An operator of survey and delivery multirotors flies them in rain, spray and dust, and pays for every repair. It needs a waterproof brushless drone motor for a 21 inch propeller. The motor must run either way round. Some aircraft carry it under the arm, where thrust pushes into the motor instead of pulling on it. The operator's workshop has hand tools, a heat gun and a small press. It must be able to change worn bearings without rebalancing anything.

The arm is a flat 2 mm plate with no central hole. A sensorless 60 A controller in the aircraft drives and stops the motor. The maker is a machine shop that builds small electric motors, and it can pay for no more than two dedicated forming tools in the first year.

| Need | Target or limit |
|---|---|
| Volume | 3,000 a year |
| Price to the operator | 150 euros at most |
| Body, leads apart | 76 mm across, 40 mm high without propeller |
| Mass with leads | 300 g at most |
| Supply | 48 V, 12 lithium cells |
| Speed constant | 170 rpm a volt |
| Full throttle | 65 N thrust (6.6 kg), 1.49 N m at 6,482 rpm, air at 35 °C |
| Peak | 1.68 N m, 1,500 W, for 180 s |
| Protection | IP45 |
| Bearing life | 1,000 h |
| Arm pattern | four M4 on a 25 mm circle |
| Propeller | 6 mm bore, hub 3 to 5 mm thick, M3 holes on 12 or 18 mm circles |
| Leads | three, 16 AWG, 150 mm long; each stands a 50 N pull |

**Design reasoning**

**What the propeller asks**

At full throttle the shaft gives 1.49 N m × 679 rad/s = 1,010 W. A constant of 170 rpm a volt means 0.056 N m an ampere, so that torque takes 27 A and the peak takes 30 A. The bearings take 65 N of thrust, in either direction, and the propeller's tilting moments in forward flight and turns.

A small fast motor with a reduction would be light, but its gears and grease are one more thing for the operator to repair. I drive the propeller directly. With an inner rotor in a 76 mm housing, the wall, yoke and coils take about 13 mm of radius, which puts the air gap near 25 mm. With magnets outside the coils I get the gap at 31 mm in a body of only 68.8 mm. Torque goes with radius squared times length, so the inner rotor needs a stack of 9.8 × (31/25)² = 15 mm where mine needs 9.8. The outer rotor wins on mass.

I choose 24 slots and 28 poles. Half as many of each would halve the frequency, but each pole would carry twice the flux. The steel ring behind the magnets would then grow from 1.1 to 2.2 mm and gain about 24 g at the rim. The price of many poles is 14 × 6,482 / 60 = 1,512 Hz in the iron. I therefore use 0.2 mm electrical steel, 49 sheets to the stack. Eddy loss goes with thickness squared, so 0.35 mm sheet would triple it.

Each phase has eight coils of 12.5 turns. In delta, 100 turns × 0.933 × 45 µWb × 14 = 0.059 V s at the peak. The controller sees about 0.955 of that, which is 170 rpm a volt. The wire is 0.7 mm, in one layer on each side of a tooth: 12 × 0.76 + 0.7 = 9.8 mm in a slot 10.3 mm deep. A 0.8 mm wire would need 11.1 mm. Each phase is one unbroken wire, so there are no joints between coils to corrode.

**Wet outside, hot inside**

With 0.103 ohm between the leads, the copper loses 27² × 0.103 × 1.35 = 101 W at 110 °C. I estimate another 17 W in the iron. A sealed can at the full 76 × 40 mm has 0.0186 m² of skin. At 60 W/m²K in the propeller's wash it would rise 106 K, to 141 °C outside, with the coils hotter still. The magnets bear 150 °C. So I let air and water through, and protect the parts instead: powder coat under the winding and varnish over it, lacquer on the tooth tips, anodised aluminium, a plated ring and potted splices.

Air enters through four vents in the base and two rows of slits in its rim. It passes up the hub and between the coils, where each slot stays open by 0.9 mm at its root. Twelve vanes under the bell cap throw it out through two more rows of slits. The vanes are radial because the motor runs both ways. The rim slits are 0.8 mm, and the slots of the hub's grids are 0.9 mm.

**Thrust both ways, and bearings that can be changed**

The M4 circle settles the bearings. A 626 is 19 mm across and leaves 12.5 − 2 − 9.5 = 1 mm of wall to the arm threads. A 22 mm bearing would break into them. Two 626ZZ sit 10.7 mm apart between centres.

A pulling propeller lifts the cap against the shaft's flange. The load then goes through the end screw, washer and circlip to the lower inner ring, and from the outer ring to a shoulder in the base. A wave washer under the upper outer ring preloads both bearings with 25 N, so the lower one carries 90 N. With an axial factor of 1.6 and a rating of 2.34 kN, (2,340/144)³ million turns is about 11,000 h.

A pushing propeller is harder. Beyond the preload, its thrust goes through the spacer to the lower bearing, which only its press fit and retaining compound then hold. Aluminium outgrows steel by 0.22 µm a kelvin on 19 mm, so the 8 µm press is gone about 36 K above room temperature. I don't count on the compound. The wave washer is 0.45 mm high as fitted and 0.3 flat, so the rotor can sink 0.15 mm before the upper shoulder takes the thrust. The running gap of 0.5 mm doesn't close.

The end screw, at 0.6 N m, clamps both inner rings and the spacer against the cap's nose with about 1 kN. No shim has to be selected, at the factory or in the operator's workshop. The screw ends 0.4 mm under the mounting face, so the arm needs no central hole.

**Torque through the pieces**

The stack is bonded to the hub. The peak puts 1.68 / 0.0175 = 96 N on about 820 mm² of bond, or 0.12 MPa. The arm screws share 134 N at their circle, 34 N each. On the rotor, torque goes from magnets to ring and cap, and straight to the propeller; the shaft carries none of it. Two cover screws clamp the propeller with 3 kN, which holds 3,000 × 0.15 × 7 mm = 3.15 N m by friction.

**Two tools, and where they go**

Price and the two-tool limit decide the processes. The first tool is a progressive die for the laminations: 147,000 sheets a year are far too many to cut singly. The second is a small mould for the splice hood. Die casting the base and cap would need two more tools, and their bearing seats, spigot and fine slits would still be machined. I turn and mill both from 6061-T6, with the fits that must run true cut in one chucking. The ring is turned from S355 tube, and the shaft is hardened and ground 420 stainless. Spacer, end washer and propeller cover are turned 6061-T6. Bearings, magnets, key pin, circlip, wave washer and screws are bought.

**Leads that can be pulled**

Each lead meets two phase ends in a crimped and soldered ferrule, potted in its own pocket of the hood. The ferrule is 3.7 mm wide and can't follow the lead through its 2.7 mm hole. Two lugs on the hood pass the pull to posts of the base's rim. An outer lead puts 38 of its 50 N on the nearer lug, 38 / (2.2 × 4) = 4.3 MPa. The phase ends stay slack. Heat-shrink sleeve and a bead of epoxy paste close the notch.

**Building and opening it**

The lower bearing goes in from the arm side; spacer, wave washer and upper bearing follow from above. The hood is seated while a fixture holds the wound core above the hub, and then the core is bonded down. Cap, shaft, ring and magnets become one bell, which is balanced with epoxy putty and lowered in a guide against the magnets' pull. Clip, washer and screw follow from below.

For new bearings, the workshop takes the motor off the arm, removes screw, washer and clip, and draws the bell. The upper bearing slides out. After warming, a drift through the 16.6 mm web presses out the lower one by its inner ring, as the web covers the outer ring's face. The bell never comes apart, so its balance stays.

**Check against the brief**

- Size: met, 68.8 mm across and 36.1 mm high.
- Mass: met by calculation. My sum of the pieces is about 270 g with leads; a first motor must be weighed.
- Supply and speed constant: met by calculation; the constant is to be tested.
- Full throttle and peak: the torque is met by calculation. The peak's 1,500 W is reached only on freshly charged cells, at 50 V; at 48 V, 30 A is 1,440 W. The propeller needs less than that: it takes 1.68 N m at 6,482 × √(1.68 / 1.49) = 6,883 rpm, which is 1,211 W, and copper and iron add about 144 W, so the motor draws about 1,355 W. The 1,500 W is still missed at 48 V and stays open: the operator has to say whether the propeller's need is enough, or the peak must rise to 1,500 / 48 = 31.3 A. Temperature at 35 °C, and over the peak's 180 s at 30 A, is to be tested. Both ratings hold only in the propeller's wash.
- IP45: to be tested. The grid's slots are 0.9 mm, because slots of 1 mm would let the 1 mm probe in as soon as they came out a little wide.
- Bearing life: not yet shown. The 11,000 h count thrust and preload only; the radial load from the tilting moments, on bearings 10.7 mm apart, has to be added before release. Grit and washed-out grease can shorten it further, so it is also to be tested.
- Bearing change: to be tested, because the lower bearing is bonded.
- Thrust from below the arm: to be tested hot.
- Arm and propeller patterns: met, with four M4 on 25 mm and four M3 each on 12 and 18 mm. The 5.98 mm stub takes the 6 mm bore, and under hubs of 5 to 3 mm the cover's screws reach 5.2 to 7.2 mm into the cap. The cover fits the 12 mm circle only; a propeller on the 18 mm circle takes screws of its own.
- Leads: size and length met. Hood and rim hide about 11 mm of each lead, so a lead of 156 mm would show only 145 mm. The leads are cut 162 to 164 mm from splice to tip, which leaves at least 150 mm outside the rim.
- Lead pull: to be tested.
- Volume and tools: met, with one die and one mould.
- Price: not costed; parts, machining and assembly have to be summed against the 150 euros. Bar-turned bodies, stamped sheets, standard bearings and shim-free assembly serve it.

Two weak spots remain. The rim's bridge over the lead notch is 2 mm thick, because a drop on a bridge of 0.8 mm could bend it into the rotor, and a rotor that jams in flight can bring the aircraft down. Bending strength goes with thickness squared, so 2 mm bears six times the load. Core and bell stand 1.2 mm higher for it, which keeps the running gap and costs about 4 g. A drop test has to show before the motor's release whether 2 mm is enough, because people may be under the aircraft; the height limit leaves 3.9 mm for more. A lead broken inside the hood means a new stator half. The operator must be asked whether it can bear that cost; if not, the splices must move to where its workshop can reach them.

design.py (build123d, millimetres) builds the pieces and their assembly, and ends with product, the parts list, where each made piece names the folder of its shop programs. Its other words: bodies: what moves as one, the first standing still; joins: how the copies of a body hold; joints: a tree, each at 0 in the pose drawn; flexible: thin and springy; cables: drawn only; order: each copy with the way it comes from, and how far; show: about six seconds of the product at work; stands: false if it is held, hung or bolted down; mounted: what a wall, door or bench holds; set: formed after fitting; part_of: the larger machine; in_place: wound, tied or threaded where it sits; carries: the load of its use; yearly: how many are made in a year; spec: the ratings, loads, sizes and flows of such a product; drives: what moves each axis; tools: tool points with their payload. Part 1 of 2:

FILE: design.py
"""Weather-resistant outrunner for a 21 inch propeller: 24 slots, 28 poles, 170 rpm a volt, 1,500 W."""
import math

from build123d import *


# ---- Whole motor. Heights run along the shaft from the mounting face; angles run from the lead notch.
MOTOR_R = 34.4
SEAT_Z = 31.2  # propeller seat
TIP_Z = 36.1
NOTCH_ANGLE = 202
LEAD_IN = 0.3  # chamfer where pieces go together
EDGE = 0.2  # broken edge
GRID_SLOT = 0.9  # slots and ribs of the inlet grids; they too stop the 1 mm wire
RIM_SLIT = 0.8  # air slits in both rims; they stop the 1 mm wire of IP4X
DRILL_POINT = 140

# ---- Bearings 626ZZ and what retains the shaft
# The end screw, at 0.6 N m, clamps washer, clip, lower inner ring, spacer and upper inner ring against the cap's nose with about 1 kN.
# The lower bearing is fixed in the base, and its shoulder takes the propeller's pull; the upper outer ring slides on a wave washer, which preloads both with 25 N.
# The washer is low, and may go flat: if a pushing propeller moves the lower bearing in its hot seat, the upper shoulder stops the rotor before any gap closes.
SHAFT_D, BEARING_D, BEARING_W = 6, 19, 6
RACE_D = 9.4  # inner ring's shoulder
SHIELD_SUNK, SHIELD_GAP = 0.25, 0.1
SHIELD_R, SHIELD_RIM_R, SHIELD_EDGE_R, SHIELD_GROOVE = 7.1, 7.8, 8.3, 0.4
CRIMPS, CRIMP_D, CRIMP_ANGLE = 7, 0.4, 204
WASHER_Z = 0.4  # washer and screw lie this far under the mounting face
WASHER_D, WASHER_T, WASHER_HOLE = 10, 1.5, 4
WASHER_SKIRT, WASHER_PLAY = 1.2, 0.1  # skirt that centres it on the shaft and presses on the clip
TAKE_UP = 0.3  # the washer stays this far off the shaft's end, and the clip off its groove's upper wall, for the bearings' widths
END_SCREW_L, END_HEAD_D, END_HEAD_RIM, END_KEY, END_KEY_DEPTH = 8, 6, 0.2, 2, 1.2  # DIN 7991 M3
CLIP_T, CLIP_GROOVE_D, CLIP_LAND = 0.7, 5.7, 0.8  # DIN 471; the clip meets the land only if the screw is lost, and then keeps the rotor on
CLIP_BACK, CLIP_LUG_R, CLIP_LUG_W, CLIP_GAP, CLIP_HOLE = 1.3, 6, 2.2, 2.7, 1.2
CLIP_ANGLE = 222
FOOT_Z = WASHER_Z + WASHER_T + TAKE_UP
CLIP_Z = WASHER_Z + WASHER_T + WASHER_SKIRT
LOWER_BEARING_Z = CLIP_Z + CLIP_T
CLIP_GROOVE_W = LOWER_BEARING_Z + TAKE_UP - FOOT_Z - CLIP_LAND
UPPER_BEARING_Z = 14.5
NOSE_Z = UPPER_BEARING_Z + BEARING_W
WAVE_D, WAVE_BORE, WAVE_T, WAVE_H, WAVES = 18.6, 15.3, 0.3, 0.45, 3  # low wave washer for a 626, 1 high when free
WAVE_Z = UPPER_BEARING_Z - WAVE_H
SPACER_D, SPACER_BORE, COLLAR_D, COLLAR_T = 8.6, 6.1, 16, 0.8  # the collar keeps the spacer in line until the shaft is in
SPACER_Z = LOWER_BEARING_Z + BEARING_W
SPACER_L = UPPER_BEARING_Z - SPACER_Z

# ---- Stator
SLOTS, STATOR_D, STATOR_BORE = 24, 62, 35
SHEETS, SHEET_T = 49, 0.2
STACK_Z, STACK_H = 11.2, SHEETS * SHEET_T
TOOTH_W, TOOTH_ROOT, SHOE_UNDER, SHOE_RISE, SLOT_MOUTH = 2.8, 19.5, 29.8, 0.2, 1.9
SLOT_CORNER, SHOE_CORNER, SLOT_RUN_OUT = 0.4, 0.2, 0.35
KEY_D, KEY_L, KEY_R, KEY_PLAY = 2, 8, 17.3, 0.15
KEY_TOOTH = 2  # the key lies behind this tooth, in a spoke of the hub
TOOTH_PITCH = 360 / SLOTS
KEY_ANGLE = (KEY_TOOTH + 0.5) * TOOTH_PITCH
BOND = 0.04  # play on the diameter for retaining compound

# ---- Winding
# Delta, 8 coils of 12.5 turns a phase: 100 turns x 0.933 x 45 uWb x 14 pole pairs = 0.059 V s peak, which is 170 rpm/V and 0.056 N m/A.
# Each phase is one unbroken length of class H (180 C) enamelled wire, wound straight onto the coated teeth through the slot mouths.
WIRE_D, COIL_LEGS, COIL_PITCH, COIL_START = 0.7, 25, 0.76, 20.1
CORE_COAT = 0.1  # epoxy between tooth and wire
COIL_HALF = TOOTH_W / 2 + CORE_COAT + WIRE_D / 2
END_TURN_R = math.hypot(COIL_HALF, COIL_PITCH / 4)
ROOT_TAIL, BRIDGE_LIFT = 2, 0.8
SEQUENCE = "AabBCcaABbcC" * 2  # small letters: the current runs the other way round the tooth
PHASE_TEETH = range(2, SLOTS, SLOTS // 3)  # where each phase starts; the three are alike
ROOT_R, ROOT_SKEW = math.hypot(COIL_START, COIL_HALF), math.degrees(math.atan2(COIL_HALF, COIL_START))
CROSSOVER_R, CROSSOVER_BEND, CROSSOVER_DEPTHS = 19, 1, (1, 1.8, 2.6)  # from pair to pair under the yoke, each at its own level

# ---- Base
MOUNT_PCD, MOUNT_THREAD, MOUNT_PITCH = 25, 4, 0.7  # 4 x M4 on 25, the usual arm pattern
MOUNT_TAP, MOUNT_DRILL = 11.5, 13  # an M4 x 12 through a 2 mm plate stays off the floor
MOUNT_ANGLE, MOUNT_SINK_D = 45, 4.4
PAD_H, BOSS_R, PAD_R = 0.8, 3.5, 13
CONE_R, RIM_Z, RIM_TOP = 16.2, 2, 9.5  # leaves a bridge 2 thick over the lead notch
FLOOR_Z, TROUGH_R = 2.8, 30.4
BASE_SLITS, BASE_SLIT_R = (3.5, 5.7), 31.6
BAYS, BAY_W, BAY_R, BAY_ARC = 10, 4, 32.2, 24  # bays that open the rim's slits between posts
HUB_R, HUB_TOP = 18, 19.8
TUBE_R, TUBE_TOP = 10.6, 21
MOUTH_CHAMFER = 0.6
SHOULDER_D, BEARING_PRESS, BEARING_SLIDE = 16.6, 0.008, 0.01  # seats for the 626 bearings: M7 below, H6 above
RELIEF_W, RELIEF = 0.8, 0.15  # undercut at the stator's shoulder
VENTS, VENT_IN, VENT_OUT, WINDOW_OUT, SPOKE_W, VENT_DEPTH = 4, 11.5, 18.6, 16.5, 6.8, 3
VENT_CORNER = (WINDOW_OUT - VENT_IN) / 2
WINDOW_R = VENT_IN + VENT_CORNER
WINDOW_HALF = MOUNT_ANGLE - math.degrees(math.asin((SPOKE_W / 2 + VENT_CORNER) / WINDOW_R))
VENT_HALF = MOUNT_ANGLE - math.degrees(math.asin((SPOKE_W / 2 + VENT_CORNER) / (VENT_OUT - VENT_CORNER)))
GRID_T, GRID_GROOVE = 1, 1.2
GRID_RADII, GRID_HALF = [WINDOW_R + k * 2 * GRID_SLOT for k in (-1, 0, 1)], 30
VENT_BEVEL_Z, NOTCH_BEVEL_Z, BEVEL, BEVEL_FROM_R = 1.15, 2.1, 0.6, 15.9
NOTCH_X, NOTCH_W, NOTCH_CORNER, NOTCH_MOUTH_X, NOTCH_MOUTH_R, NOTCH_TOP = 28, 15, 2.5, 33.6, 1, 7.5
RECESS_X, RECESS_W, RECESS_CORNER, RECESS_DEPTH = 20, 13.6, 2, 0.3  # recess in the floor that locates the splice hood

# ---- Rotor ring and magnets
RUNNING_GAP, RING_H, RING_BORE = 0.5, 12.7, 66.6
POLES, MAGNET_W, MAGNET_T, MAGNET_L, GLUE_LINE = 28, 5.5, 2, 10, 0.02
RING_Z = RIM_TOP + RUNNING_GAP
MAGNET_Z = STACK_Z + (STACK_H - MAGNET_L) / 2
# The finished bell is spun at 4,000 rpm and balanced in two planes to 5 mg (0.16 g mm), with epoxy putty inside the ring's skirt
# and inside the cap's spigot. Each bell gets the length and angle that it needs, up to 100 mg a plane; a usual 20 mg is drawn.
PUTTY_T, PUTTY_H, PUTTY_L, PUTTY_ANGLES = 1, 0.8, 14, (100, 280)

# ---- Bell cap; its heights run from the face that sits on the ring
CAP_Z = RING_Z + RING_H
CAP_H, CAP_RIM_H, CAP_CROWN_H, CAP_EDGE = SEAT_Z - CAP_Z, 6.7, 6.9, 0.5
SEAT_R, SEAT_BLEND, CROWN_R = 12, 1, 15  # the crown is flat out to CROWN_R, and falls from there
RING_PRESS = 0.08
SPIGOT_IN, SPIGOT_H, FINGER_H, MAGNET_PLAY = 32, CAP_Z - MAGNET_Z - MAGNET_L, 1.2, 0.1
NOSE_R, NOSE_H, LIP_IN, LIP_FLOOR, CAP_HUB_R = 4.3, CAP_Z - NOSE_Z, 11.1, -1.2, 12
VANES, VANE_T, VANE_CORNER, VANE_EDGE_Z, FAN_FLOOR = 12, 1, 2.3, 2.2, 5.7  # the vanes' roots lie behind the vents
VANE_ANGLE, FAN_IN, FAN_OUT = 180 / VANES, CAP_HUB_R + 0.2, SPIGOT_IN - 0.2
HEEL_R, HEEL_Z = 30.2, 0.5  # each vane's heel carries the rim below the slits
CAP_SLITS, CAP_SLIT_R = (2.7, FAN_FLOOR - RIM_SLIT), 31.2
PROP_HOLES = [(12, 0), (18, 45)]  # 4 x M3 on 12 and 4 x M3 on 18, the usual propeller patterns
M3, M3_PITCH, M3_SINK_D, PROP_TAP, PROP_DRILL = 3, 0.5, 3.3, 7.6, 8.4

# ---- T-shaft
FLANGE_D, FLANGE_T, FLANGE_PLAY = 7.2, 1.5, 0.3
FLANGE_SUNK = 0.2  # the propeller sits on the cap, never on the flange
FLANGE_RECESS = FLANGE_T + FLANGE_SUNK
SHAFT_PRESS, STUB_PLAY, PRESS_FROM_Z = 0.02, 0.02, NOSE_Z + 1  # the stub centres a propeller with a 6 mm bore
SHAFT_L = TIP_Z - FOOT_Z
SHAFT_TAP, SHAFT_DRILL, SHAFT_SINK_D = 7.5, 9, 3.8

# ---- Propeller cover
# The screws reach 10.2 under the cover: a propeller hub of 3 to 5 leaves 7.2 to 5.2 in the cap, over 1.5 d of full thread, which bears 5.5 kN.
# At 0.9 N m each clamps with 1.5 kN, and the two pass 3 N m by friction. They are fitted dry; threadlocker goes on with the propeller.
# With no propeller, as drawn, they run through the cap and end 0.5 above the bearing.
COVER_D, COVER_T, COVER_BORE, COVER_HOLE, COVER_RECESS_W, COVER_RECESS = 20, 3, 6.1, 3.2, 5.8, 1.2
COVER_SPAN, COVER_ANGLES = PROP_HOLES[0][0], (0, 180)
COVER_SCREW_L, COVER_HEAD_D, COVER_HEAD_H, COVER_KEY, COVER_KEY_DEPTH = 12, 5.5, 3, 2.5, 1.6  # ISO 4762 M3

# ---- Splices
# A lead's core and two phase ends lie side by side through the whole of a ferrule, which is crimped flat and filled with solder.
# Each ferrule is potted in its own pocket of a moulded hood. The hood's nose squeezes each lead's jacket by a tenth, and so seals it.
# A pull on a lead goes from its ferrule to the pocket's floor, and by the hood's two lugs to the rim; the phase ends stay slack.
LEAD_D, LEAD_CORE_D, LEAD_GRIP_D, SPLICE_PITCH = 3, 1.5, 2.7, 4.8
FERRULE_D, FERRULE_WALL, FERRULE_L = 3.2, 0.4, 4.5
FERRULE_W, FERRULE_T = 3.7, 2.4  # as crimped
HOOD_X, HOOD_W, HOOD_T, HOOD_WALL, HOOD_NOSE_L, HOOD_DRAFT = 21, 15.4, 4.8, 0.8, 2.5, 0.5
POCKET_W, POCKET_T, POCKET_L, POTTING_SUNK = 3.9, 3, 6.5, 0.3
LUG_FROM, LUG_T, LUG_GAP, LUG_SPAN = 5.2, 4, 16.6, 21
HOOD_L, HOOD_NOSE_T = NOTCH_X - HOOD_X, LEAD_GRIP_D + 2 * HOOD_WALL
SPLICE_YS, SPLICE_X = [SPLICE_PITCH, 0, -SPLICE_PITCH], HOOD_X + POCKET_L - FERRULE_L
WIRE_Y = (LEAD_CORE_D + WIRE_D) / 2  # the phase ends lie on either side of the core
LEAD_Z = FLOOR_Z - RECESS_DEPTH + HOOD_T / 2

# ---- Exit sleeve. Before it shrinks it is 14.6 x 5.7 when flattened, and slides in along the notch, which is open toward the mounting face.
SLEEVE_WALL, SLEEVE_T, SLEEVE_FROM_X, SLEEVE_END_X = 0.3, 3.7, NOTCH_X + HOOD_NOSE_L, 47.3
SLEEVE_ROOT_T = HOOD_NOSE_T + 2 * SLEEVE_WALL
SLEEVE_ROWS = [(2 * SPLICE_PITCH + SLEEVE_ROOT_T, SLEEVE_ROOT_T, 0), (13, SLEEVE_T + 0.1, 0), (12.2, SLEEVE_T, 0), (11.9, SLEEVE_T, 0),
               (11.7, SLEEVE_T, -0.1), (11.5, SLEEVE_T, -0.2), (11.2, SLEEVE_T, -0.3), (10.9, SLEEVE_T, -0.5)]  # width, thickness, droop
SLEEVE_STEP = (SLEEVE_END_X - SLEEVE_FROM_X) / (len(SLEEVE_ROWS) - 1)
SEALANT_Z, SEALANT_TOP = 5.3, 7.6  # bead behind the sleeve

UP = (Align.CENTER, Align.CENTER, Align.MIN)
DOWN = (Align.CENTER, Align.CENTER, Align.MAX)


def polar(r, angle):
    return r * math.cos(math.radians(angle)), r * math.sin(math.radians(angle))


def turned(x, y, angle):
    """The point (x, y) turned about the axis."""
    c, s = polar(1, angle)
    return x * c - y * s, x * s + y * c


def section(points):
    """Half section through the axis, from (radius, height) points."""
    with BuildSketch(Plane.XZ) as half:
        Polygon(*points, align=None)
    return half.sketch


def tapped_hole(d, pitch, tap, drill, sink_d):
    """What a blind tapped hole takes away; its mouth is at the origin and it runs along +z."""
    core = (d - pitch) / 2
    point = core / math.tan(math.radians(DRILL_POINT / 2))
    with BuildPart(mode=Mode.PRIVATE) as hole:
        revolve(section([(0, 0), (sink_d / 2, 0), (d / 2, (sink_d - d) / 2), (d / 2, tap), (core, tap), (core, drill), (0, drill + point)]), Axis.Z)
    return hole.part


def slit(root_r, z):
    """Half section of an air slit round a rim."""
    return section([(root_r, z), (MOTOR_R + 1, z), (MOTOR_R + 1, z + RIM_SLIT), (root_r, z + RIM_SLIT)])


def arc_slot(r, half_angle, width):
    """Round-ended slot that follows a circle, centred on +x."""
    with BuildSketch(mode=Mode.PRIVATE) as slot:
        with BuildLine(mode=Mode.PRIVATE) as middle:
            CenterArc((0, 0), r, -half_angle, 2 * half_angle)
        SlotArc(middle.wire(), width)
    return slot.sketch


def bay_outline():
    """The bay on +x, which lies behind the lead notch."""
    return arc_slot(BAY_R - BAY_W / 2, BAY_ARC / 2, BAY_W)


def vent_outline():
    """The shallow pocket of the vent on +x: round-cornered, with sides along the spokes."""
    side_x, side_y = polar(VENT_CORNER, MOUNT_ANGLE + 90)
    inner_x, inner_y = polar(WINDOW_R, WINDOW_HALF)
    outer_x, outer_y = polar(VENT_OUT - VENT_CORNER, VENT_HALF)
    with BuildSketch(mode=Mode.PRIVATE) as vent:
        with BuildLine():
            ThreePointArc(polar(VENT_IN, -WINDOW_HALF), (VENT_IN, 0), polar(VENT_IN, WINDOW_HALF))
            ThreePointArc(polar(VENT_OUT, -VENT_HALF), (VENT_OUT, 0), polar(VENT_OUT, VENT_HALF))
            for s in (1, -1):
                side = Line((inner_x + side_x, s * (inner_y + side_y)), (outer_x + side_x, s * (outer_y + side_y)))
                RadiusArc(polar(VENT_IN, s * WINDOW_HALF), side @ 0, s * VENT_CORNER)
                RadiusArc(side @ 1, polar(VENT_OUT, s * VENT_HALF), s * VENT_CORNER)
        make_face()
    return vent.sketch


def notch_outline():
    """The lead notch, with a rounded mouth."""
    half, wing, out = NOTCH_W / 2, NOTCH_W / 2 + 4, MOTOR_R + 4
    upper = [(NOTCH_X, half), (NOTCH_MOUTH_X, half), (NOTCH_MOUTH_X, wing), (out, wing)]
    with BuildSketch(mode=Mode.PRIVATE) as notch:
        Polygon(*[(x, -y) for x, y in upper], *upper[::-1], align=None)
        fillet(notch.vertices().group_by(Axis.X)[0], NOTCH_CORNER)
        fillet([v for v in notch.vertices() if abs(v.X - NOTCH_MOUTH_X) + abs(abs(v.Y) - half) < 0.01], NOTCH_MOUTH_R)
    return notch.sketch


def bevel(outline, z):
    """What a 45 degree bevel takes from an opening in the base's face, down to z and clear of the pad."""
    with BuildPart(mode=Mode.PRIVATE) as cut:
        with BuildSketch(Plane.XY.offset(z)):
            add(outline)
            offset(amount=BEVEL, kind=Kind.INTERSECTION)
        extrude(amount=-BEVEL - 0.05)
        chamfer(cut.faces().sort_by(Axis.Z)[-1].edges(), BEVEL)
        Cylinder(BEVEL_FROM_R, 2 * z, mode=Mode.SUBTRACT)
    return cut.part


def make_base():
    seat_r, bore_r, slide_r, shoulder_r = (STATOR_BORE - BOND) / 2, (BEARING_D - BEARING_PRESS) / 2, (BEARING_D + BEARING_SLIDE) / 2, SHOULDER_D / 2
    with BuildPart() as base:
        # dished floor, rim, stator hub and bearing tube
        revolve(section([
            (bore_r + MOUTH_CHAMFER, 0), (CONE_R, 0), (CONE_R, PAD_H), (MOTOR_R - EDGE, RIM_Z), (MOTOR_R, RIM_Z + EDGE),
            (MOTOR_R, RIM_TOP - EDGE), (MOTOR_R - EDGE, RIM_TOP), (TROUGH_R, RIM_TOP), (TROUGH_R, FLOOR_Z), (HUB_R, FLOOR_Z),
            (HUB_R, STACK_Z), (seat_r - RELIEF, STACK_Z), (seat_r - RELIEF, STACK_Z + RELIEF_W), (seat_r, STACK_Z + RELIEF_W),
            (seat_r, HUB_TOP - LEAD_IN), (seat_r - LEAD_IN, HUB_TOP), (TUBE_R, HUB_TOP),
            (TUBE_R, TUBE_TOP), (slide_r + LEAD_IN, TUBE_TOP), (slide_r, TUBE_TOP - LEAD_IN), (slide_r, WAVE_Z),
            (shoulder_r, WAVE_Z), (shoulder_r, SPACER_Z), (bore_r, SPACER_Z), (bore_r, MOUTH_CHAMFER)]), Axis.Z)
        # two rows of air slits in the rim, opened from inside by the bays
        for z in BASE_SLITS:
            revolve(slit(BASE_SLIT_R, z), Axis.Z, mode=Mode.SUBTRACT)
        with BuildSketch(Plane.XY.offset(FLOOR_Z)):
            with PolarLocations(0, BAYS):
                add(bay_outline())
        extrude(amount=RIM_TOP, mode=Mode.SUBTRACT)
        # mounting pad: a ring with four bosses
        with BuildSketch():
            Circle(CONE_R + 1)
            Circle(PAD_R, mode=Mode.SUBTRACT)
            with PolarLocations(MOUNT_PCD / 2, VENTS, MOUNT_ANGLE):
                Circle(BOSS_R, mode=Mode.SUBTRACT)
        extrude(amount=PAD_H, mode=Mode.SUBTRACT)
        # vents: a pocket that breaks through under the coils, and a window up the hub that ends in a grid
        with BuildSketch():
            with PolarLocations(0, VENTS):
                add(vent_outline())
        extrude(amount=VENT_DEPTH, mode=Mode.SUBTRACT)
        with BuildSketch(Plane.XY.offset(VENT_DEPTH)):
            with PolarLocations(0, VENTS):
                add(arc_slot(WINDOW_R, WINDOW_HALF, 2 * VENT_CORNER))
        extrude(amount=HUB_TOP - GRID_T - VENT_DEPTH, mode=Mode.SUBTRACT)
        with BuildSketch(Plane.XY.offset(HUB_TOP)):
            with PolarLocations(0, VENTS):
                for r in GRID_RADII:
                    add(arc_slot(r, GRID_HALF, GRID_SLOT))
        extrude(amount=-GRID_GROOVE, mode=Mode.SUBTRACT)
        # lead notch; the top of the rim bridges it
        extrude(notch_outline(), amount=NOTCH_TOP, mode=Mode.SUBTRACT)
        # recess for the splice hood, which runs out into the notch
        with BuildSketch(Plane.XY.offset(FLOOR_Z)):
            with Locations((RECESS_X, 0)):
                RectangleRounded(NOTCH_X + NOTCH_CORNER - RECESS_X, RECESS_W, RECESS_CORNER, align=(Align.MIN, Align.CENTER))
        extrude(amount=-RECESS_DEPTH, mode=Mode.SUBTRACT)
        # broken edges of pad, vents and notch
        chamfer(base.faces().sort_by(Axis.Z)[0].outer_wire().edges(), EDGE)
        with PolarLocations(0, VENTS):
            add(bevel(vent_outline(), VENT_BEVEL_Z), mode=Mode.SUBTRACT)
        add(bevel(notch_outline(), NOTCH_BEVEL_Z), mode=Mode.SUBTRACT)
        # mounting threads and the seat of the stator's key
        with PolarLocations(MOUNT_PCD / 2, VENTS, MOUNT_ANGLE):
            add(tapped_hole(MOUNT_THREAD, MOUNT_PITCH, MOUNT_TAP, MOUNT_DRILL, MOUNT_SINK_D), mode=Mode.SUBTRACT)
        with Locations((*polar(KEY_R, KEY_ANGLE), HUB_TOP)):
            Cylinder((KEY_D + BOND) / 2, KEY_L, align=DOWN, mode=Mode.SUBTRACT)
    return base.part


def slot_corners():
    """Corners (x, y, radius) of the stator slot on +x, from the root out through the mouth and back."""
    root, shoe = (turned(u, -TOOTH_W / 2, TOOTH_PITCH / 2) for u in (TOOTH_ROOT, SHOE_UNDER))
    upper = [(*root, SLOT_CORNER), (*shoe, SLOT_CORNER), (shoe[0] + 2 * SHOE_RISE, SLOT_MOUTH / 2, SHOE_CORNER), (STATOR_D / 2 + SLOT_RUN_OUT, SLOT_MOUTH / 2, SHOE_CORNER)]
    return [(x, -y, r) for x, y, r in upper] + upper[::-1]


def make_lamination():
    with BuildSketch() as slot:
        Polygon(*[corner[:2] for corner in slot_corners()], align=None)
        for x, y, r in slot_corners():
            fillet(slot.vertices().sort_by_distance((x, y, 0))[0], r)
    with BuildPart() as sheet:
        with BuildSketch():
            Circle(STATOR_D / 2)
            Circle(STATOR_BORE / 2, mode=Mode.SUBTRACT)
            with PolarLocations(0, SLOTS):
                add(slot.sketch, mode=Mode.SUBTRACT)
            with Locations(polar(KEY_R, KEY_ANGLE)):
                Circle((KEY_D + KEY_PLAY) / 2, mode=Mode.SUBTRACT)
        extrude(amount=SHEET_T)
    return sheet.part


def phase_pairs():
    """The teeth (in, out) of each pair of coils in a phase, counted from its first, in the order of winding."""
    return [(k, k ^ 1) for k, letter in enumerate(SEQUENCE) if letter == "A"]


def pair_runs(teeth, start_z, end_z):
    """The wire of two neighbouring coils: out along one tooth, then back along the other, which reverses its pole."""
    one = [(COIL_START + k * COIL_PITCH / 2, COIL_HALF * (-1) ** k) for k in range(COIL_LEGS)]
    legs = [turned(x, y, tooth * TOOTH_PITCH) for tooth, coil in zip(teeth, (one, one[::-1])) for x, y in coil]
    runs = []
    with BuildLine(mode=Mode.PRIVATE):
        for k, leg in enumerate(legs):
            low = {0: start_z, len(legs) - 1: end_z}.get(k, 0)
            high = STACK_H + (BRIDGE_LIFT if k in (COIL_LEGS - 1, COIL_LEGS) else 0)
            run = Line(*[(*leg, z) for z in ((high, low) if k % 2 else (low, high))])
            runs.append(run)
            if k == len(legs) - 1:
                break
            start, end, rise = run @ 1, Vector(*legs[k + 1], (run @ 1).Z), (run % 1) * END_TURN_R
            if k == COIL_LEGS - 1:  # bridge to the second tooth
                along = (end - start).normalized() * END_TURN_R
                top = Line(start + along + rise, end - along + rise)
                runs += [TangentArc(start, top @ 0, tangent=run % 1), top, TangentArc(top @ 1, end, tangent=top % 1)]
            else:  # end turn over the tooth
                runs.append(ThreePointArc(start, (start + end) / 2 + rise, end))
    return runs


def crossover_runs(from_tooth, to_tooth, depth):
    """The wire from one pair to the next: in from the tooth's root, round under the yoke, and out again."""
    first, last = (tooth * TOOTH_PITCH + ROOT_SKEW for tooth in (from_tooth, to_tooth))
    swing, rise = math.degrees(math.acos(CROSSOVER_R / ROOT_R)), Vector(0, 0, CROSSOVER_BEND)
    start, end = (Vector(*polar(ROOT_R, angle), -depth) for angle in (first, last))
    with BuildLine(mode=Mode.PRIVATE):
        lane = ThreePointArc(*[(*polar(CROSSOVER_R, angle), -depth) for angle in (first + swing, (first + last) / 2, last - swing)])
        inward, outward = Line(start + (lane % 0) * CROSSOVER_BEND, lane @ 0), Line(lane @ 1, end - (lane % 1) * CROSSOVER_BEND)
        return [TangentArc(start + rise, inward @ 0, tangent=-rise), inward, lane, outward, TangentArc(outward @ 1, end + rise, tangent=lane % 1)]


def phase_runs():
    """The whole wire of one phase as straights and arcs, from its start to its finish."""
    pairs, tails = phase_pairs(), [-ROOT_TAIL, *(CROSSOVER_BEND - depth for depth in CROSSOVER_DEPTHS), -ROOT_TAIL]
    runs = pair_runs(pairs[0], *tails[:2])
    for n, depth in enumerate(CROSSOVER_DEPTHS):
        runs += crossover_runs(pairs[n][1], pairs[n + 1][0], depth) + pair_runs(pairs[n + 1], *tails[n + 1:n + 3])
    return runs


def make_phase_winding():
    """Eight coils and their crossovers, of one wire."""
    runs = phase_runs()
    with BuildPart() as winding:
        with BuildSketch(Plane(runs[0] @ 0)):
            Circle(WIRE_D / 2)
        sweep(path=Wire([run.edge() for run in runs]))
    return winding.part


def fan_passage():
    """The room between two vanes, on +x. The vanes are radial, as the motor runs either way."""
    apex = VANE_T / 2 / polar(1, VANE_ANGLE)[1]
    far_x, far_y = polar(2 * MOTOR_R, VANE_ANGLE)
    with BuildSketch(mode=Mode.PRIVATE) as passage:
        Circle(FAN_OUT)
        Circle(FAN_IN, mode=Mode.SUBTRACT)
        Polygon((apex, 0), (apex + far_x, -far_y), (apex + far_x, far_y), align=None, mode=Mode.INTERSECT)
        fillet([v for v in passage.vertices() if abs(v.Y) > VANE_T], VANE_CORNER)
    return passage.sketch


def make_bell_cap():
    spigot_r, tip, bore_r, flange_r = (RING_BORE + RING_PRESS) / 2, -SPIGOT_H - FINGER_H, SHAFT_D / 2, (FLANGE_D + FLANGE_PLAY) / 2
    with BuildPart() as cap:
        # hub with its nose on the upper bearing, drip lip, crown, rim and spigot
        revolve(section([
            (bore_r, -NOSE_H), (NOSE_R, -NOSE_H), (NOSE_R, LIP_FLOOR), (LIP_IN, LIP_FLOOR), (LIP_IN, -NOSE_H), (CAP_HUB_R, -NOSE_H),
            (CAP_HUB_R, VANE_EDGE_Z), (HEEL_R, VANE_EDGE_Z), (HEEL_R, HEEL_Z), (SPIGOT_IN, HEEL_Z), (SPIGOT_IN, tip),
            (spigot_r - LEAD_IN, tip), (spigot_r, tip + LEAD_IN), (spigot_r, 0), (MOTOR_R - EDGE, 0), (MOTOR_R, EDGE),
            (MOTOR_R, CAP_RIM_H - CAP_EDGE), (MOTOR_R - CAP_EDGE, CAP_RIM_H), (CROWN_R, CAP_CROWN_H), (SEAT_R, CAP_CROWN_H),
            (SEAT_R, CAP_H - EDGE), (SEAT_R - EDGE, CAP_H),
            (flange_r + EDGE, CAP_H), (flange_r, CAP_H - EDGE), (flange_r, CAP_H - FLANGE_RECESS), (bore_r + LEAD_IN, CAP_H - FLANGE_RECESS),
            (bore_r, CAP_H - FLANGE_RECESS - LEAD_IN)]), Axis.Z)
        # blend at the foot of the propeller boss
        fillet(cap.edges().filter_by(GeomType.CIRCLE).sort_by_distance((SEAT_R, 0, CAP_CROWN_H))[0], SEAT_BLEND)
        # centrifugal fan, blowing out through two rows of slits
        with BuildSketch():
            with PolarLocations(0, VANES):
                add(fan_passage())
        extrude(amount=FAN_FLOOR, mode=Mode.SUBTRACT)
        for z in CAP_SLITS:
            revolve(slit(CAP_SLIT_R, z), Axis.Z, mode=Mode.SUBTRACT)
        # gaps that space the magnets and take their torque
        with BuildSketch(Plane.XY.offset(tip)):
            with PolarLocations(SPIGOT_IN, POLES):
                Rectangle(MAGNET_W, MAGNET_W + MAGNET_PLAY)
        extrude(amount=FINGER_H, mode=Mode.SUBTRACT)
        # propeller threads; the two that the cover's screws fill run through
        for pcd, angle in PROP_HOLES:
            with Locations(Plane.XY.offset(CAP_H).reverse()):
                with PolarLocations(pcd / 2, 4, angle):
                    add(tapped_hole(M3, M3_PITCH, PROP_TAP, PROP_DRILL, M3_SINK_D), mode=Mode.SUBTRACT)
        with Locations(*[(*polar(COVER_SPAN / 2, angle), CAP_H) for angle in COVER_ANGLES]):
            Hole(M3 / 2)
    return cap.part


def make_rotor_ring():
    with BuildPart() as ring:
        Cylinder(MOTOR_R, RING_H, align=UP)
        Cylinder(RING_BORE / 2, RING_H, align=UP, mode=Mode.SUBTRACT)
        chamfer(ring.edges().filter_by(GeomType.CIRCLE).group_by(SortBy.RADIUS)[-1], EDGE)
        chamfer(ring.edges().filter_by(GeomType.CIRCLE).group_by(SortBy.RADIUS)[0], LEAD_IN)
    return ring.part


def make_magnet():
    back = RING_BORE / 2 - GLUE_LINE
    with BuildPart() as magnet:
        with BuildSketch():
            with Locations((-back, 0)):
                Circle(back)
                Circle(RING_BORE / 2 - MAGNET_T, mode=Mode.SUBTRACT)
            Rectangle(4 * MAGNET_T, MAGNET_W, mode=Mode.INTERSECT)
        extrude(amount=MAGNET_L)
        chamfer(magnet.edges().filter_by(Axis.Z), EDGE)
    return magnet.part


def putty(wall_r):
    """A dab on the inside of a wall, where spinning presses it on."""
    with BuildPart() as dab:
        revolve(section([(wall_r - PUTTY_T, 0), (wall_r, 0), (wall_r, PUTTY_H), (wall_r - PUTTY_T, PUTTY_H)]), Axis.Z, math.degrees(PUTTY_L / wall_r))
    return dab.part


def make_ring_putty():
    return putty(RING_BORE / 2)


def make_cap_putty():
    return putty(SPIGOT_IN)


def shaft_outline(stock=0):
    """(radius, height) from the foot to the tip, without the clip groove; stock is left on the ground diameters."""
    journal, seat, stub = ((SHAFT_D + fit) / 2 + stock for fit in (0, SHAFT_PRESS, -STUB_PLAY))
    seat_from, top = PRESS_FROM_Z - FOOT_Z, SEAT_Z - FLANGE_SUNK - FOOT_Z
    return [(SHAFT_D / 2 - EDGE, 0), (journal, EDGE + stock), (journal, seat_from - LEAD_IN), (seat, seat_from), (seat, top - FLANGE_T),
            (FLANGE_D / 2, top - FLANGE_T), (FLANGE_D / 2, top), (stub, top), (stub, SHAFT_L - LEAD_IN - stock), (stub - stock - LEAD_IN, SHAFT_L)]


def make_shaft():
    with BuildPart() as shaft:
        revolve(section([(0, 0), *shaft_outline(), (0, SHAFT_L)]), Axis.Z)
        with BuildSketch(Plane.XY.offset(CLIP_LAND)):
            Circle(SHAFT_D)
            Circle(CLIP_GROOVE_D / 2, mode=Mode.SUBTRACT)
        extrude(amount=CLIP_GROOVE_W, mode=Mode.SUBTRACT)
        add(tapped_hole(M3, M3_PITCH, SHAFT_TAP, SHAFT_DRILL, SHAFT_SINK_D), mode=Mode.SUBTRACT)
    return shaft.part


def make_end_washer():
    height, recess_r = WASHER_T + WASHER_SKIRT, (SHAFT_D + WASHER_PLAY) / 2
    with BuildPart() as washer:
        revolve(section([
            (END_HEAD_D / 2 + END_HEAD_RIM, 0), (WASHER_D / 2 - EDGE, 0), (WASHER_D / 2, EDGE), (WASHER_D / 2, height), (recess_r, height),
            (recess_r, WASHER_T), (WASHER_HOLE / 2, WASHER_T), (WASHER_HOLE / 2, END_HEAD_RIM + (END_HEAD_D - WASHER_HOLE) / 2)]), Axis.Z)
    return washer.part


def make_propeller_cover():
    with BuildPart() as cover:
        Cylinder(COVER_D / 2, COVER_T, align=UP)
        chamfer(cover.edges().filter_by(GeomType.CIRCLE), EDGE)
        with Locations((0, 0, COVER_T)):
            Hole(COVER_BORE / 2)
            with GridLocations(COVER_SPAN, 0, 2, 1):
                Hole(COVER_HOLE / 2)
        chamfer(cover.faces().sort_by(Axis.Z)[0].inner_wires().sort_by(SortBy.LENGTH)[-1].edges(), LEAD_IN)
        with BuildSketch(Plane.XY.offset(COVER_T)):
            SlotCenterToCenter(COVER_SPAN, COVER_RECESS_W)
        extrude(amount=-COVER_RECESS, mode=Mode.SUBTRACT)
    return cover.part


def make_bearing_outer_ring():
    r, bore = BEARING_D / 2, RACE_D / 2 + SHIELD_GAP
    groove = SHIELD_SUNK + SHIELD_GROOVE
    face = [(bore, SHIELD_SUNK), (SHIELD_R, SHIELD_SUNK), (SHIELD_R + SHIELD_GROOVE, groove), (SHIELD_RIM_R - SHIELD_GAP, groove), (SHIELD_RIM_R, SHIELD_SUNK),
            (SHIELD_EDGE_R, SHIELD_SUNK), (SHIELD_EDGE_R, 0), (r - LEAD_IN, 0), (r, LEAD_IN)]
    with BuildPart() as ring:
        revolve(section(face + [(x, BEARING_W - z) for x, z in face[::-1]]), Axis.Z)
        with Locations((0, 0, 0), (0, 0, BEARING_W)):  # notches in the shields' rolled rims
            with PolarLocations(SHIELD_RIM_R + CRIMP_D / 3, CRIMPS, CRIMP_ANGLE):
                Cylinder(CRIMP_D / 2, 2 * SHIELD_GROOVE + SHIELD_SUNK, mode=Mode.SUBTRACT)
    return ring.part


def make_bearing_inner_ring():
    with BuildPart() as ring:
        Cylinder(RACE_D / 2, BEARING_W, align=UP)
        Cylinder(SHAFT_D / 2, BEARING_W, align=UP, mode=Mode.SUBTRACT)
    return ring.part


def make_bearing_spacer():
    with BuildPart() as spacer:
        Cylinder(SPACER_D / 2, SPACER_L, align=UP)
        with Locations((0, 0, SPACER_L / 2)):
            Cylinder(COLLAR_D / 2, COLLAR_T)
        Hole(SPACER_BORE / 2)
        chamfer(spacer.edges().filter_by(GeomType.CIRCLE).group_by(SortBy.RADIUS)[0], LEAD_IN)
    return spacer.part


def make_wave_washer():
    """At its working height."""
    swing = (WAVE_H - WAVE_T) / 2
    rims = [Edge.make_spline([(*polar(d / 2, a), swing + polar(swing, WAVES * a)[0]) for a in range(0, 360, 10)], periodic=True) for d in (WAVE_BORE, WAVE_D)]
    with BuildPart() as washer:
        extrude(Face.make_surface_from_curves(*rims), amount=WAVE_T, dir=(0, 0, 1))
    return washer.part


def make_circlip():
    inner, across = CLIP_GROOVE_D / 2, (CLIP_GAP + CLIP_LUG_W) / 2
    with BuildPart() as clip:
        with BuildSketch() as flat:
            with Locations((-0.2 * CLIP_BACK, 0)):
                Circle(inner + 0.8 * CLIP_BACK)  # off centre: the ring thins toward its lugs
            with Locations((inner / 2, across), (inner / 2, -across)):
                Rectangle(CLIP_LUG_R, CLIP_LUG_W, align=(Align.MIN, Align.CENTER))
            Circle(CLIP_LUG_R, mode=Mode.INTERSECT)
            Circle(inner, mode=Mode.SUBTRACT)
            Rectangle(CLIP_LUG_R, CLIP_GAP, align=(Align.MIN, Align.CENTER), mode=Mode.SUBTRACT)
            fillet([v for v in flat.vertices() if v.X > inner + 1], EDGE)
            with Locations((inner + CLIP_HOLE / 2, across), (inner + CLIP_HOLE / 2, -across)):
                Circle(CLIP_HOLE / 2, mode=Mode.SUBTRACT)  # for the pliers
        extrude(amount=CLIP_T)
    return clip.part


def make_end_screw():
    cone_end = END_HEAD_RIM + (END_HEAD_D - M3) / 2
    with BuildPart() as screw:
        revolve(section([(0, 0), (0, -END_SCREW_L), (M3 / 2 - LEAD_IN, -END_SCREW_L), (M3 / 2, LEAD_IN - END_SCREW_L), (M3 / 2, -cone_end),
                         (END_HEAD_D / 2, -END_HEAD_RIM), (END_HEAD_D / 2, 0)]), Axis.Z)
        with BuildSketch():
            RegularPolygon(END_KEY / 2, 6, major_radius=False)
        extrude(amount=-END_KEY_DEPTH, mode=Mode.SUBTRACT)
    return screw.part


def make_cover_screw():
    with BuildPart() as screw:
        Cylinder(COVER_HEAD_D / 2, COVER_HEAD_H, align=UP)
        Cylinder(M3 / 2, COVER_SCREW_L, align=DOWN)
        rims = screw.edges().filter_by(GeomType.CIRCLE).sort_by(Axis.Z)
        chamfer([rims[0], rims[-1]], LEAD_IN)
        with BuildSketch(Plane.XY.offset(COVER_HEAD_H)):
            RegularPolygon(COVER_KEY / 2, 6, major_radius=False)
        extrude(amount=-COVER_KEY_DEPTH, mode=Mode.SUBTRACT)
    return screw.part


def make_key_pin():
    with BuildPart() as pin:
        Cylinder(KEY_D / 2, KEY_L, align=UP)
        chamfer(pin.edges().filter_by(GeomType.CIRCLE), EDGE)
    return pin.part


def oval(x, width, thickness, y=0):
    """A round-ended section across the leads."""
    with BuildSketch(Plane.YZ.offset(x), mode=Mode.PRIVATE) as across:
        with Locations((y, 0)):
            SlotOverall(width, thickness)
    return across.sketch


def make_splice_ferrule():
    """As crimped."""
    with BuildPart() as ferrule:
        extrude(oval(0, FERRULE_W, FERRULE_T), amount=FERRULE_L)
        extrude(oval(0, FERRULE_W - 2 * FERRULE_WALL, FERRULE_T - 2 * FERRULE_WALL), amount=FERRULE_L, mode=Mode.SUBTRACT)
    return ferrule.part


def pocket_form(depth):
    """One pocket of the hood, from its floor toward the mouth, which is at the origin."""
    with BuildPart(mode=Mode.PRIVATE) as pocket:
        extrude(oval(POCKET_L, POCKET_W, POCKET_T), amount=depth, dir=(-1, 0, 0), taper=-HOOD_DRAFT)
    return pocket.part


def make_splice_hood():
    """It runs along +x from its mouth, and fits either way up."""
    with BuildPart() as hood:
        # body, drafted toward the mouth, and the nose for the exit sleeve
        extrude(oval(LUG_FROM, HOOD_W, HOOD_T), amount=LUG_FROM, dir=(-1, 0, 0), taper=HOOD_DRAFT)
        extrude(oval(LUG_FROM, HOOD_W, HOOD_T), amount=HOOD_L - LUG_FROM)
        extrude(oval(HOOD_L, 2 * SPLICE_PITCH + HOOD_NOSE_T, HOOD_NOSE_T), amount=HOOD_NOSE_L)
        # lugs that bear on the rim on both sides of the notch
        with BuildSketch():
            with Locations((-HOOD_X, 0)):
                Circle(TROUGH_R)
            with Locations((LUG_FROM, 0)):
                Rectangle(TROUGH_R, LUG_SPAN, align=(Align.MIN, Align.CENTER), mode=Mode.INTERSECT)
            with Locations((HOOD_L, 0)):
                Rectangle(TROUGH_R, LUG_GAP, align=(Align.MIN, Align.CENTER), mode=Mode.SUBTRACT)
        extrude(amount=LUG_T / 2, both=True)
        # a pocket and a hole for each lead
        with Locations(*[(0, y) for y in SPLICE_YS]):
            add(pocket_form(POCKET_L), mode=Mode.SUBTRACT)
        with Locations(Plane.YZ.offset(HOOD_L + HOOD_NOSE_L)):
            with Locations(*[(y, 0) for y in SPLICE_YS]):
                CounterSinkHole(LEAD_GRIP_D / 2, LEAD_GRIP_D / 2 + LEAD_IN, HOOD_L, 90)
    return hood.part


def make_splice_potting():
    """Resin round a ferrule and its two wires, poured with the hood's mouth upward."""
    with BuildPart() as potting:
        add(pocket_form(POCKET_L - POTTING_SUNK))
        extrude(oval(POCKET_L - FERRULE_L, FERRULE_W, FERRULE_T), amount=FERRULE_L, mode=Mode.SUBTRACT)
        with BuildSketch(Plane.YZ):
            with GridLocations(2 * WIRE_Y, 0, 2, 1):
                Circle(WIRE_D / 2)
        extrude(amount=POCKET_L, mode=Mode.SUBTRACT)
    return potting.part


def sleeve_form(wall):
    """The exit sleeve as a solid, less a wall all round; it runs along +x from its inner end."""
    rows = [oval(HOOD_NOSE_L + k * SLEEVE_STEP, width - 2 * wall, thickness - 2 * wall, droop) for k, (width, thickness, droop) in enumerate(SLEEVE_ROWS)]
    with BuildPart(mode=Mode.PRIVATE) as form:
        loft(rows)
        extrude(rows[0], amount=-HOOD_NOSE_L)
    return form.part


def make_exit_sleeve():
    """As shrunk over the hood's nose and the three leads."""
    with BuildPart() as sleeve:
        add(sleeve_form(0))
        add(sleeve_form(SLEEVE_WALL), mode=Mode.SUBTRACT)
    return sleeve.part


def make_sealant():
    """A bead of paste, laid from above on the sleeve between hood and rim; it keeps grit out of the notch and bears no load."""
    with BuildPart() as sealant:
        extrude(bay_outline(), amount=SEALANT_TOP - SEALANT_Z)
        split(bisect_by=Plane.YZ.offset(NOTCH_X))
        with Locations((NOTCH_X, 0, LEAD_Z - SEALANT_Z)):
            add(sleeve_form(0), mode=Mode.SUBTRACT)
    return sealant.part


LYING = Plane((0, 0, MOTOR_R), x_dir=(polar(1, NOTCH_ANGLE)[0], 0, polar(1, NOTCH_ANGLE)[1]), z_dir=(0, 1, 0))
TO_PROPELLER, TO_ARM = [0, 1, 0], [0, -1, 0]


def at(z, angle=0, r=0):
    """A place in the motor: so high, turned so far, and so far out."""
    return LYING.location * Rot(0, 0, angle) * Pos(r, 0, z)


def spot(x, y, z):
    return list(LYING.from_local_coords((x, y, z)))


def way(x, y, z):
    return list((LYING.x_dir * x + LYING.y_dir * y + LYING.z_dir * z).normalized())


def tooth_angle(k):
    return (k + 0.5) * TOOTH_PITCH


# ---- Phase ends: the winding's own wire runs on from the first and last coil of each phase to the splices, without a joint
# Each has a loop of slack, so that the core can stand 12 higher while the hood is seated in the open.
# With the core down, varnish is run in through the vents' slits and the rim; it bonds the ends to each other and to the hub.
WIRE_BEND, LOOP_R = 2.3, 25
END_LANES = (18.9, 19.7, 20.5)  # side by side along the hub, the farthest end innermost
PHASE_ENDS = sorted((start + k) % SLOTS for start in PHASE_TEETH for k in (phase_pairs()[0][0], phase_pairs()[-1][1]))
END_YS = [y + side * WIRE_Y for y in SPLICE_YS for side in (1, -1)]  # delta: each ferrule takes the start of one phase and the finish of the next

# ---- Leads outside
LEAD_PITCH = 3.4
LEAD_RUNS = [[(-59, 14.4, 12), (-76, 12.2, 2)], [(-59, 11.2, 13), (-76, 9, 2)], [(-59, 7.5, 12), (-76, 5.6, 1)]]  # x, z, slope
LEAD_END_X, LEAD_TINNED = -176, 5  # at least 150 long outside the rim, with tinned ends


def station(point, heading):
    return ["stator", spot(*point), way(*heading)]


def phase_end(tooth, lane_r, y):
    """Down from a coil, out and back in a loop, along the hub, and through the potting into its ferrule."""
    side, start = math.copysign(1, y), tooth_angle(tooth) + ROOT_SKEW
    start = min(start, 360 - start)
    flat = lambda point, heading: station((point[0], side * point[1], LEAD_Z), (heading[0], side * heading[1], 0))
    centre_r = lane_r + WIRE_BEND  # of the bends into and out of the lane
    first, last = start - math.degrees(math.asin(3 * WIRE_BEND / centre_r)), math.degrees(math.asin((abs(y) + WIRE_BEND) / centre_r))
    loop = [((ROOT_R + WIRE_BEND, 0), 0), ((LOOP_R, 0), 0), ((LOOP_R + WIRE_BEND, -WIRE_BEND), -90), ((LOOP_R, -2 * WIRE_BEND), 180),
            ((polar(centre_r, start - first)[0], -2 * WIRE_BEND), 180)]
    steps = math.ceil((first - last) / 20)
    return [*[station((*polar(ROOT_R, side * start), z), (0, 0, -1)) for z in (STACK_Z - ROOT_TAIL, LEAD_Z + WIRE_BEND)],
            *[flat(turned(*point, start), polar(1, start + heading)) for point, heading in loop],
            *[flat(polar(lane_r, a), polar(1, a - 90)) for a in (first + (last - first) * k / steps for k in range(steps + 1))],
            *[flat((x, abs(y)), (1, 0)) for x in (polar(centre_r, last)[0], SPLICE_X + FERRULE_L)]]


def lead_part(y, from_x, to_x):
    """A straight length of a lead in the hood."""
    return [station((x, y, LEAD_Z), (1, 0, 0)) for x in (from_x, to_x)]


def lead(n):
    """From the hood's nose through the exit sleeve to the controller."""
    side, (width, thickness, _), droop = SPLICE_YS[n] / SPLICE_PITCH, SLEEVE_ROWS[2], SLEEVE_ROWS[-1][2]
    inside = [station((SLEEVE_FROM_X, SPLICE_YS[n], LEAD_Z), (1, -0.1 * side, 0)),
              station((SLEEVE_FROM_X + 2 * SLEEVE_STEP, side * (width - thickness) / 2, LEAD_Z), (1, -0.1 * side, 0)),
              station((SLEEVE_END_X, droop + side * LEAD_PITCH, LEAD_Z), (1, -0.05, 0))]
    outside = [["stator", [x, LEAD_Z, z], [-polar(1, slope)[0], 0, -polar(1, slope)[1]]] for x, z, slope in LEAD_RUNS[n]]
    return inside + outside + [lead_tip(n, 0)]


def lead_tip(n, beyond):
    return ["stator", [LEAD_END_X - beyond, LEAD_Z, LEAD_RUNS[n][-1][1]], [-1, 0, 0]]


def named(piece, count):
    return [f"{piece}-{n + 1}" for n in range(count)]

if __name__ == "__main__":
    lamination, winding, magnet = make_lamination(), make_phase_winding(), make_magnet()
    outer_ring, inner_ring = make_bearing_outer_ring(), make_bearing_inner_ring()
    ferrule, potting, cover_screw = make_splice_ferrule(), make_splice_potting(), make_cover_screw()
    assembly = Compound(children=[
        at(0) * make_base(),  # Base-1
        *[at(z) * outer_ring for z in (LOWER_BEARING_Z, UPPER_BEARING_Z)],  # Bearing outer ring
        *[at(z) * inner_ring for z in (LOWER_BEARING_Z, UPPER_BEARING_Z)],  # Bearing inner ring
        at(SPACER_Z) * make_bearing_spacer(),  # Bearing spacer-1
        at(WAVE_Z) * make_wave_washer(),  # Wave washer-1
        *[at(STACK_Z + k * SHEET_T) * lamination for k in range(1, SHEETS - 1)],  # Stator lamination
        *[at(STACK_Z + k * SHEET_T) * lamination for k in (0, SHEETS - 1)],  # End lamination
        at(HUB_TOP - KEY_L, KEY_ANGLE, KEY_R) * make_key_pin(),  # Key pin-1
        *[at(STACK_Z, tooth_angle(k)) * winding for k in PHASE_TEETH],  # Phase winding
        *[at(LEAD_Z) * Pos(SPLICE_X, y) * ferrule for y in SPLICE_YS],  # Splice ferrule
        at(LEAD_Z, 0, HOOD_X) * make_splice_hood(),  # Splice hood-1
        *[at(LEAD_Z) * Pos(HOOD_X, y) * potting for y in SPLICE_YS],  # Splice potting
        at(LEAD_Z, 0, NOTCH_X) * make_exit_sleeve(),  # Exit sleeve-1
        at(SEALANT_Z) * make_sealant(),  # Sealant-1
        at(CAP_Z) * make_bell_cap(),  # Bell cap-1
        at(RING_Z) * make_rotor_ring(),  # Rotor ring-1
        *[at(MAGNET_Z, k * 360 / POLES, RING_BORE / 2 - GLUE_LINE) * magnet for k in range(0, POLES, 2)],  # North magnet
        *[at(MAGNET_Z, k * 360 / POLES, RING_BORE / 2 - GLUE_LINE) * magnet for k in range(1, POLES, 2)],  # South magnet
        at(RING_Z + LEAD_IN, PUTTY_ANGLES[0]) * make_ring_putty(),  # Ring putty-1
        at(CAP_Z - PUTTY_H, PUTTY_ANGLES[1]) * make_cap_putty(),  # Cap putty-1
        at(FOOT_Z) * make_shaft(),  # Shaft-1
        at(CLIP_Z, CLIP_ANGLE) * make_circlip(),  # Circlip-1
        at(WASHER_Z) * make_end_washer(),  # End washer-1
        at(WASHER_Z) * Rot(180, 0, 0) * make_end_screw(),  # End screw-1
        at(SEAT_Z) * make_propeller_cover(),  # Propeller cover-1
        *[at(SEAT_Z + COVER_T - COVER_RECESS, a, COVER_SPAN / 2) * cover_screw for a in COVER_ANGLES],  # Cover screw
    ])

STACK = ["End lamination-1", *named("Stator lamination", SHEETS - 2), "End lamination-2"]
PHASES, FERRULES, POTTINGS = (named(piece, 3) for piece in ("Phase winding", "Splice ferrule", "Splice potting"))
NORTH, SOUTH = named("North magnet", POLES // 2), named("South magnet", POLES // 2)
MATT_SILVER = "#dedee1 anodised"  # tumbled matt and anodised in its natural colour
MAGNET = "neodymium arc magnet N45SH 5.5 x 2 x 10, nickel plated, {} pole inward"
PUTTY = {"bought": "filled epoxy resin for balancing, 150 C", "material": "epoxy resin", "finish": "#2f5fb0 plastic", "grams": 0.02}

product = {
    "name": "Waterproof brushless drone motor, 68.8 x 36.1, 170 KV",
    "yearly": 3000,
    "part_of": "multirotor aircraft",
    "stands": False,
    "mounted": ["Base-1"],
    "pieces": {
        "Base": {"folder": "base", "material": "aluminium 6061-T6", "finish": MATT_SILVER},
        "Stator lamination": {"folder": "lamination", "material": "electrical steel M270-35A", "finish": "#70757a paint"},
        "End lamination": {"folder": "lamination", "material": "electrical steel M270-35A", "finish": "#14221a paint"},
        "Phase winding": {"folder": "phase_winding", "material": "copper", "finish": "copper", "flexible": True},  # soft wire as wound, rigid once varnished
        "Bell cap": {"folder": "bell_cap", "material": "aluminium 6061-T6", "finish": MATT_SILVER},
        "Rotor ring": {"folder": "rotor_ring", "material": "structural steel S355", "finish": "blackened steel"},  # zinc plate, passivated black
        "Shaft": {"folder": "shaft", "material": "stainless steel 420", "finish": "stainless steel"},
        "End washer": {"folder": "end_washer", "material": "aluminium 6061-T6", "finish": "black anodised"},
        "Propeller cover": {"folder": "propeller_cover", "material": "aluminium 6061-T6", "finish": MATT_SILVER},
        "Splice ferrule": {"folder": "splice_ferrule", "material": "copper", "finish": "tin", "set": True},
        "Splice hood": {"folder": "splice_hood", "material": "PBT-GF30 V0", "finish": "black plastic"},
        "Bearing spacer": {"folder": "bearing_spacer", "material": "aluminium 6061-T6", "finish": MATT_SILVER},
        "Bearing outer ring": {"bought": "BEARING 626", "finish": "#a39f90 steel", "grams": 6.4},  # 626ZZ; with its shields, balls and cage
        "Bearing inner ring": {"bought": "BEARING 626", "finish": "steel", "grams": 1.8},
        "North magnet": {"bought": MAGNET.format("north"), "material": "neodymium", "finish": "nickel", "grams": 0.81},
        "South magnet": {"bought": MAGNET.format("south"), "material": "neodymium", "finish": "nickel", "grams": 0.81},
        "Key pin": {"bought": "ISO2338 2x8"},
        "Wave washer": {"bought": "low wave spring washer for bearing 626, 18.6 x 15.3 x 0.3, free height 1, 25 N", "material": "spring steel", "finish": "bright steel", "grams": 0.206, "flexible": True},
        "Circlip": {"bought": "shaft circlip 6 x 0.7 with long lugs, groove 5.7", "material": "spring steel", "finish": "blackened spring steel", "grams": 0.15, "flexible": True},
        "End screw": {"bought": "countersunk socket screw DIN 7991 M3x8, zinc-nickel plated", "material": "steel", "finish": "steel", "grams": 0.5,
                      "threads": [{"male": True, "d": M3, "pitch": M3_PITCH, "from": [0, 0, -END_HEAD_RIM - (END_HEAD_D - M3) / 2], "to": [0, 0, -END_SCREW_L]}]},
        "Cover screw": {"bought": "ISO4762 M3x12", "finish": "stainless steel"},
        "Splice potting": {"bought": "black epoxy potting resin, 180 C", "material": "epoxy resin", "finish": "black plastic", "grams": 0.04},
        "Exit sleeve": {"bought": "heat-shrink tube 11/5.5, adhesive lined", "material": "polyolefin", "finish": "black rubber", "grams": 0.3},
        "Sealant": {"bought": "black non-slump epoxy resin paste, 150 C", "material": "epoxy resin", "finish": "black plastic", "grams": 0.07},
        "Ring putty": PUTTY,
        "Cap putty": PUTTY,
    },
    "bodies": {
        "stator": ["Base-1"],
        "rotor": ["Bell cap-1", "Rotor ring-1", *NORTH, *SOUTH, "Ring putty-1", "Cap putty-1", "Shaft-1", *named("Bearing inner ring", 2),
                  "Bearing spacer-1", "Circlip-1", "End washer-1", "End screw-1", "Propeller cover-1", *named("Cover screw", 2)],
    },
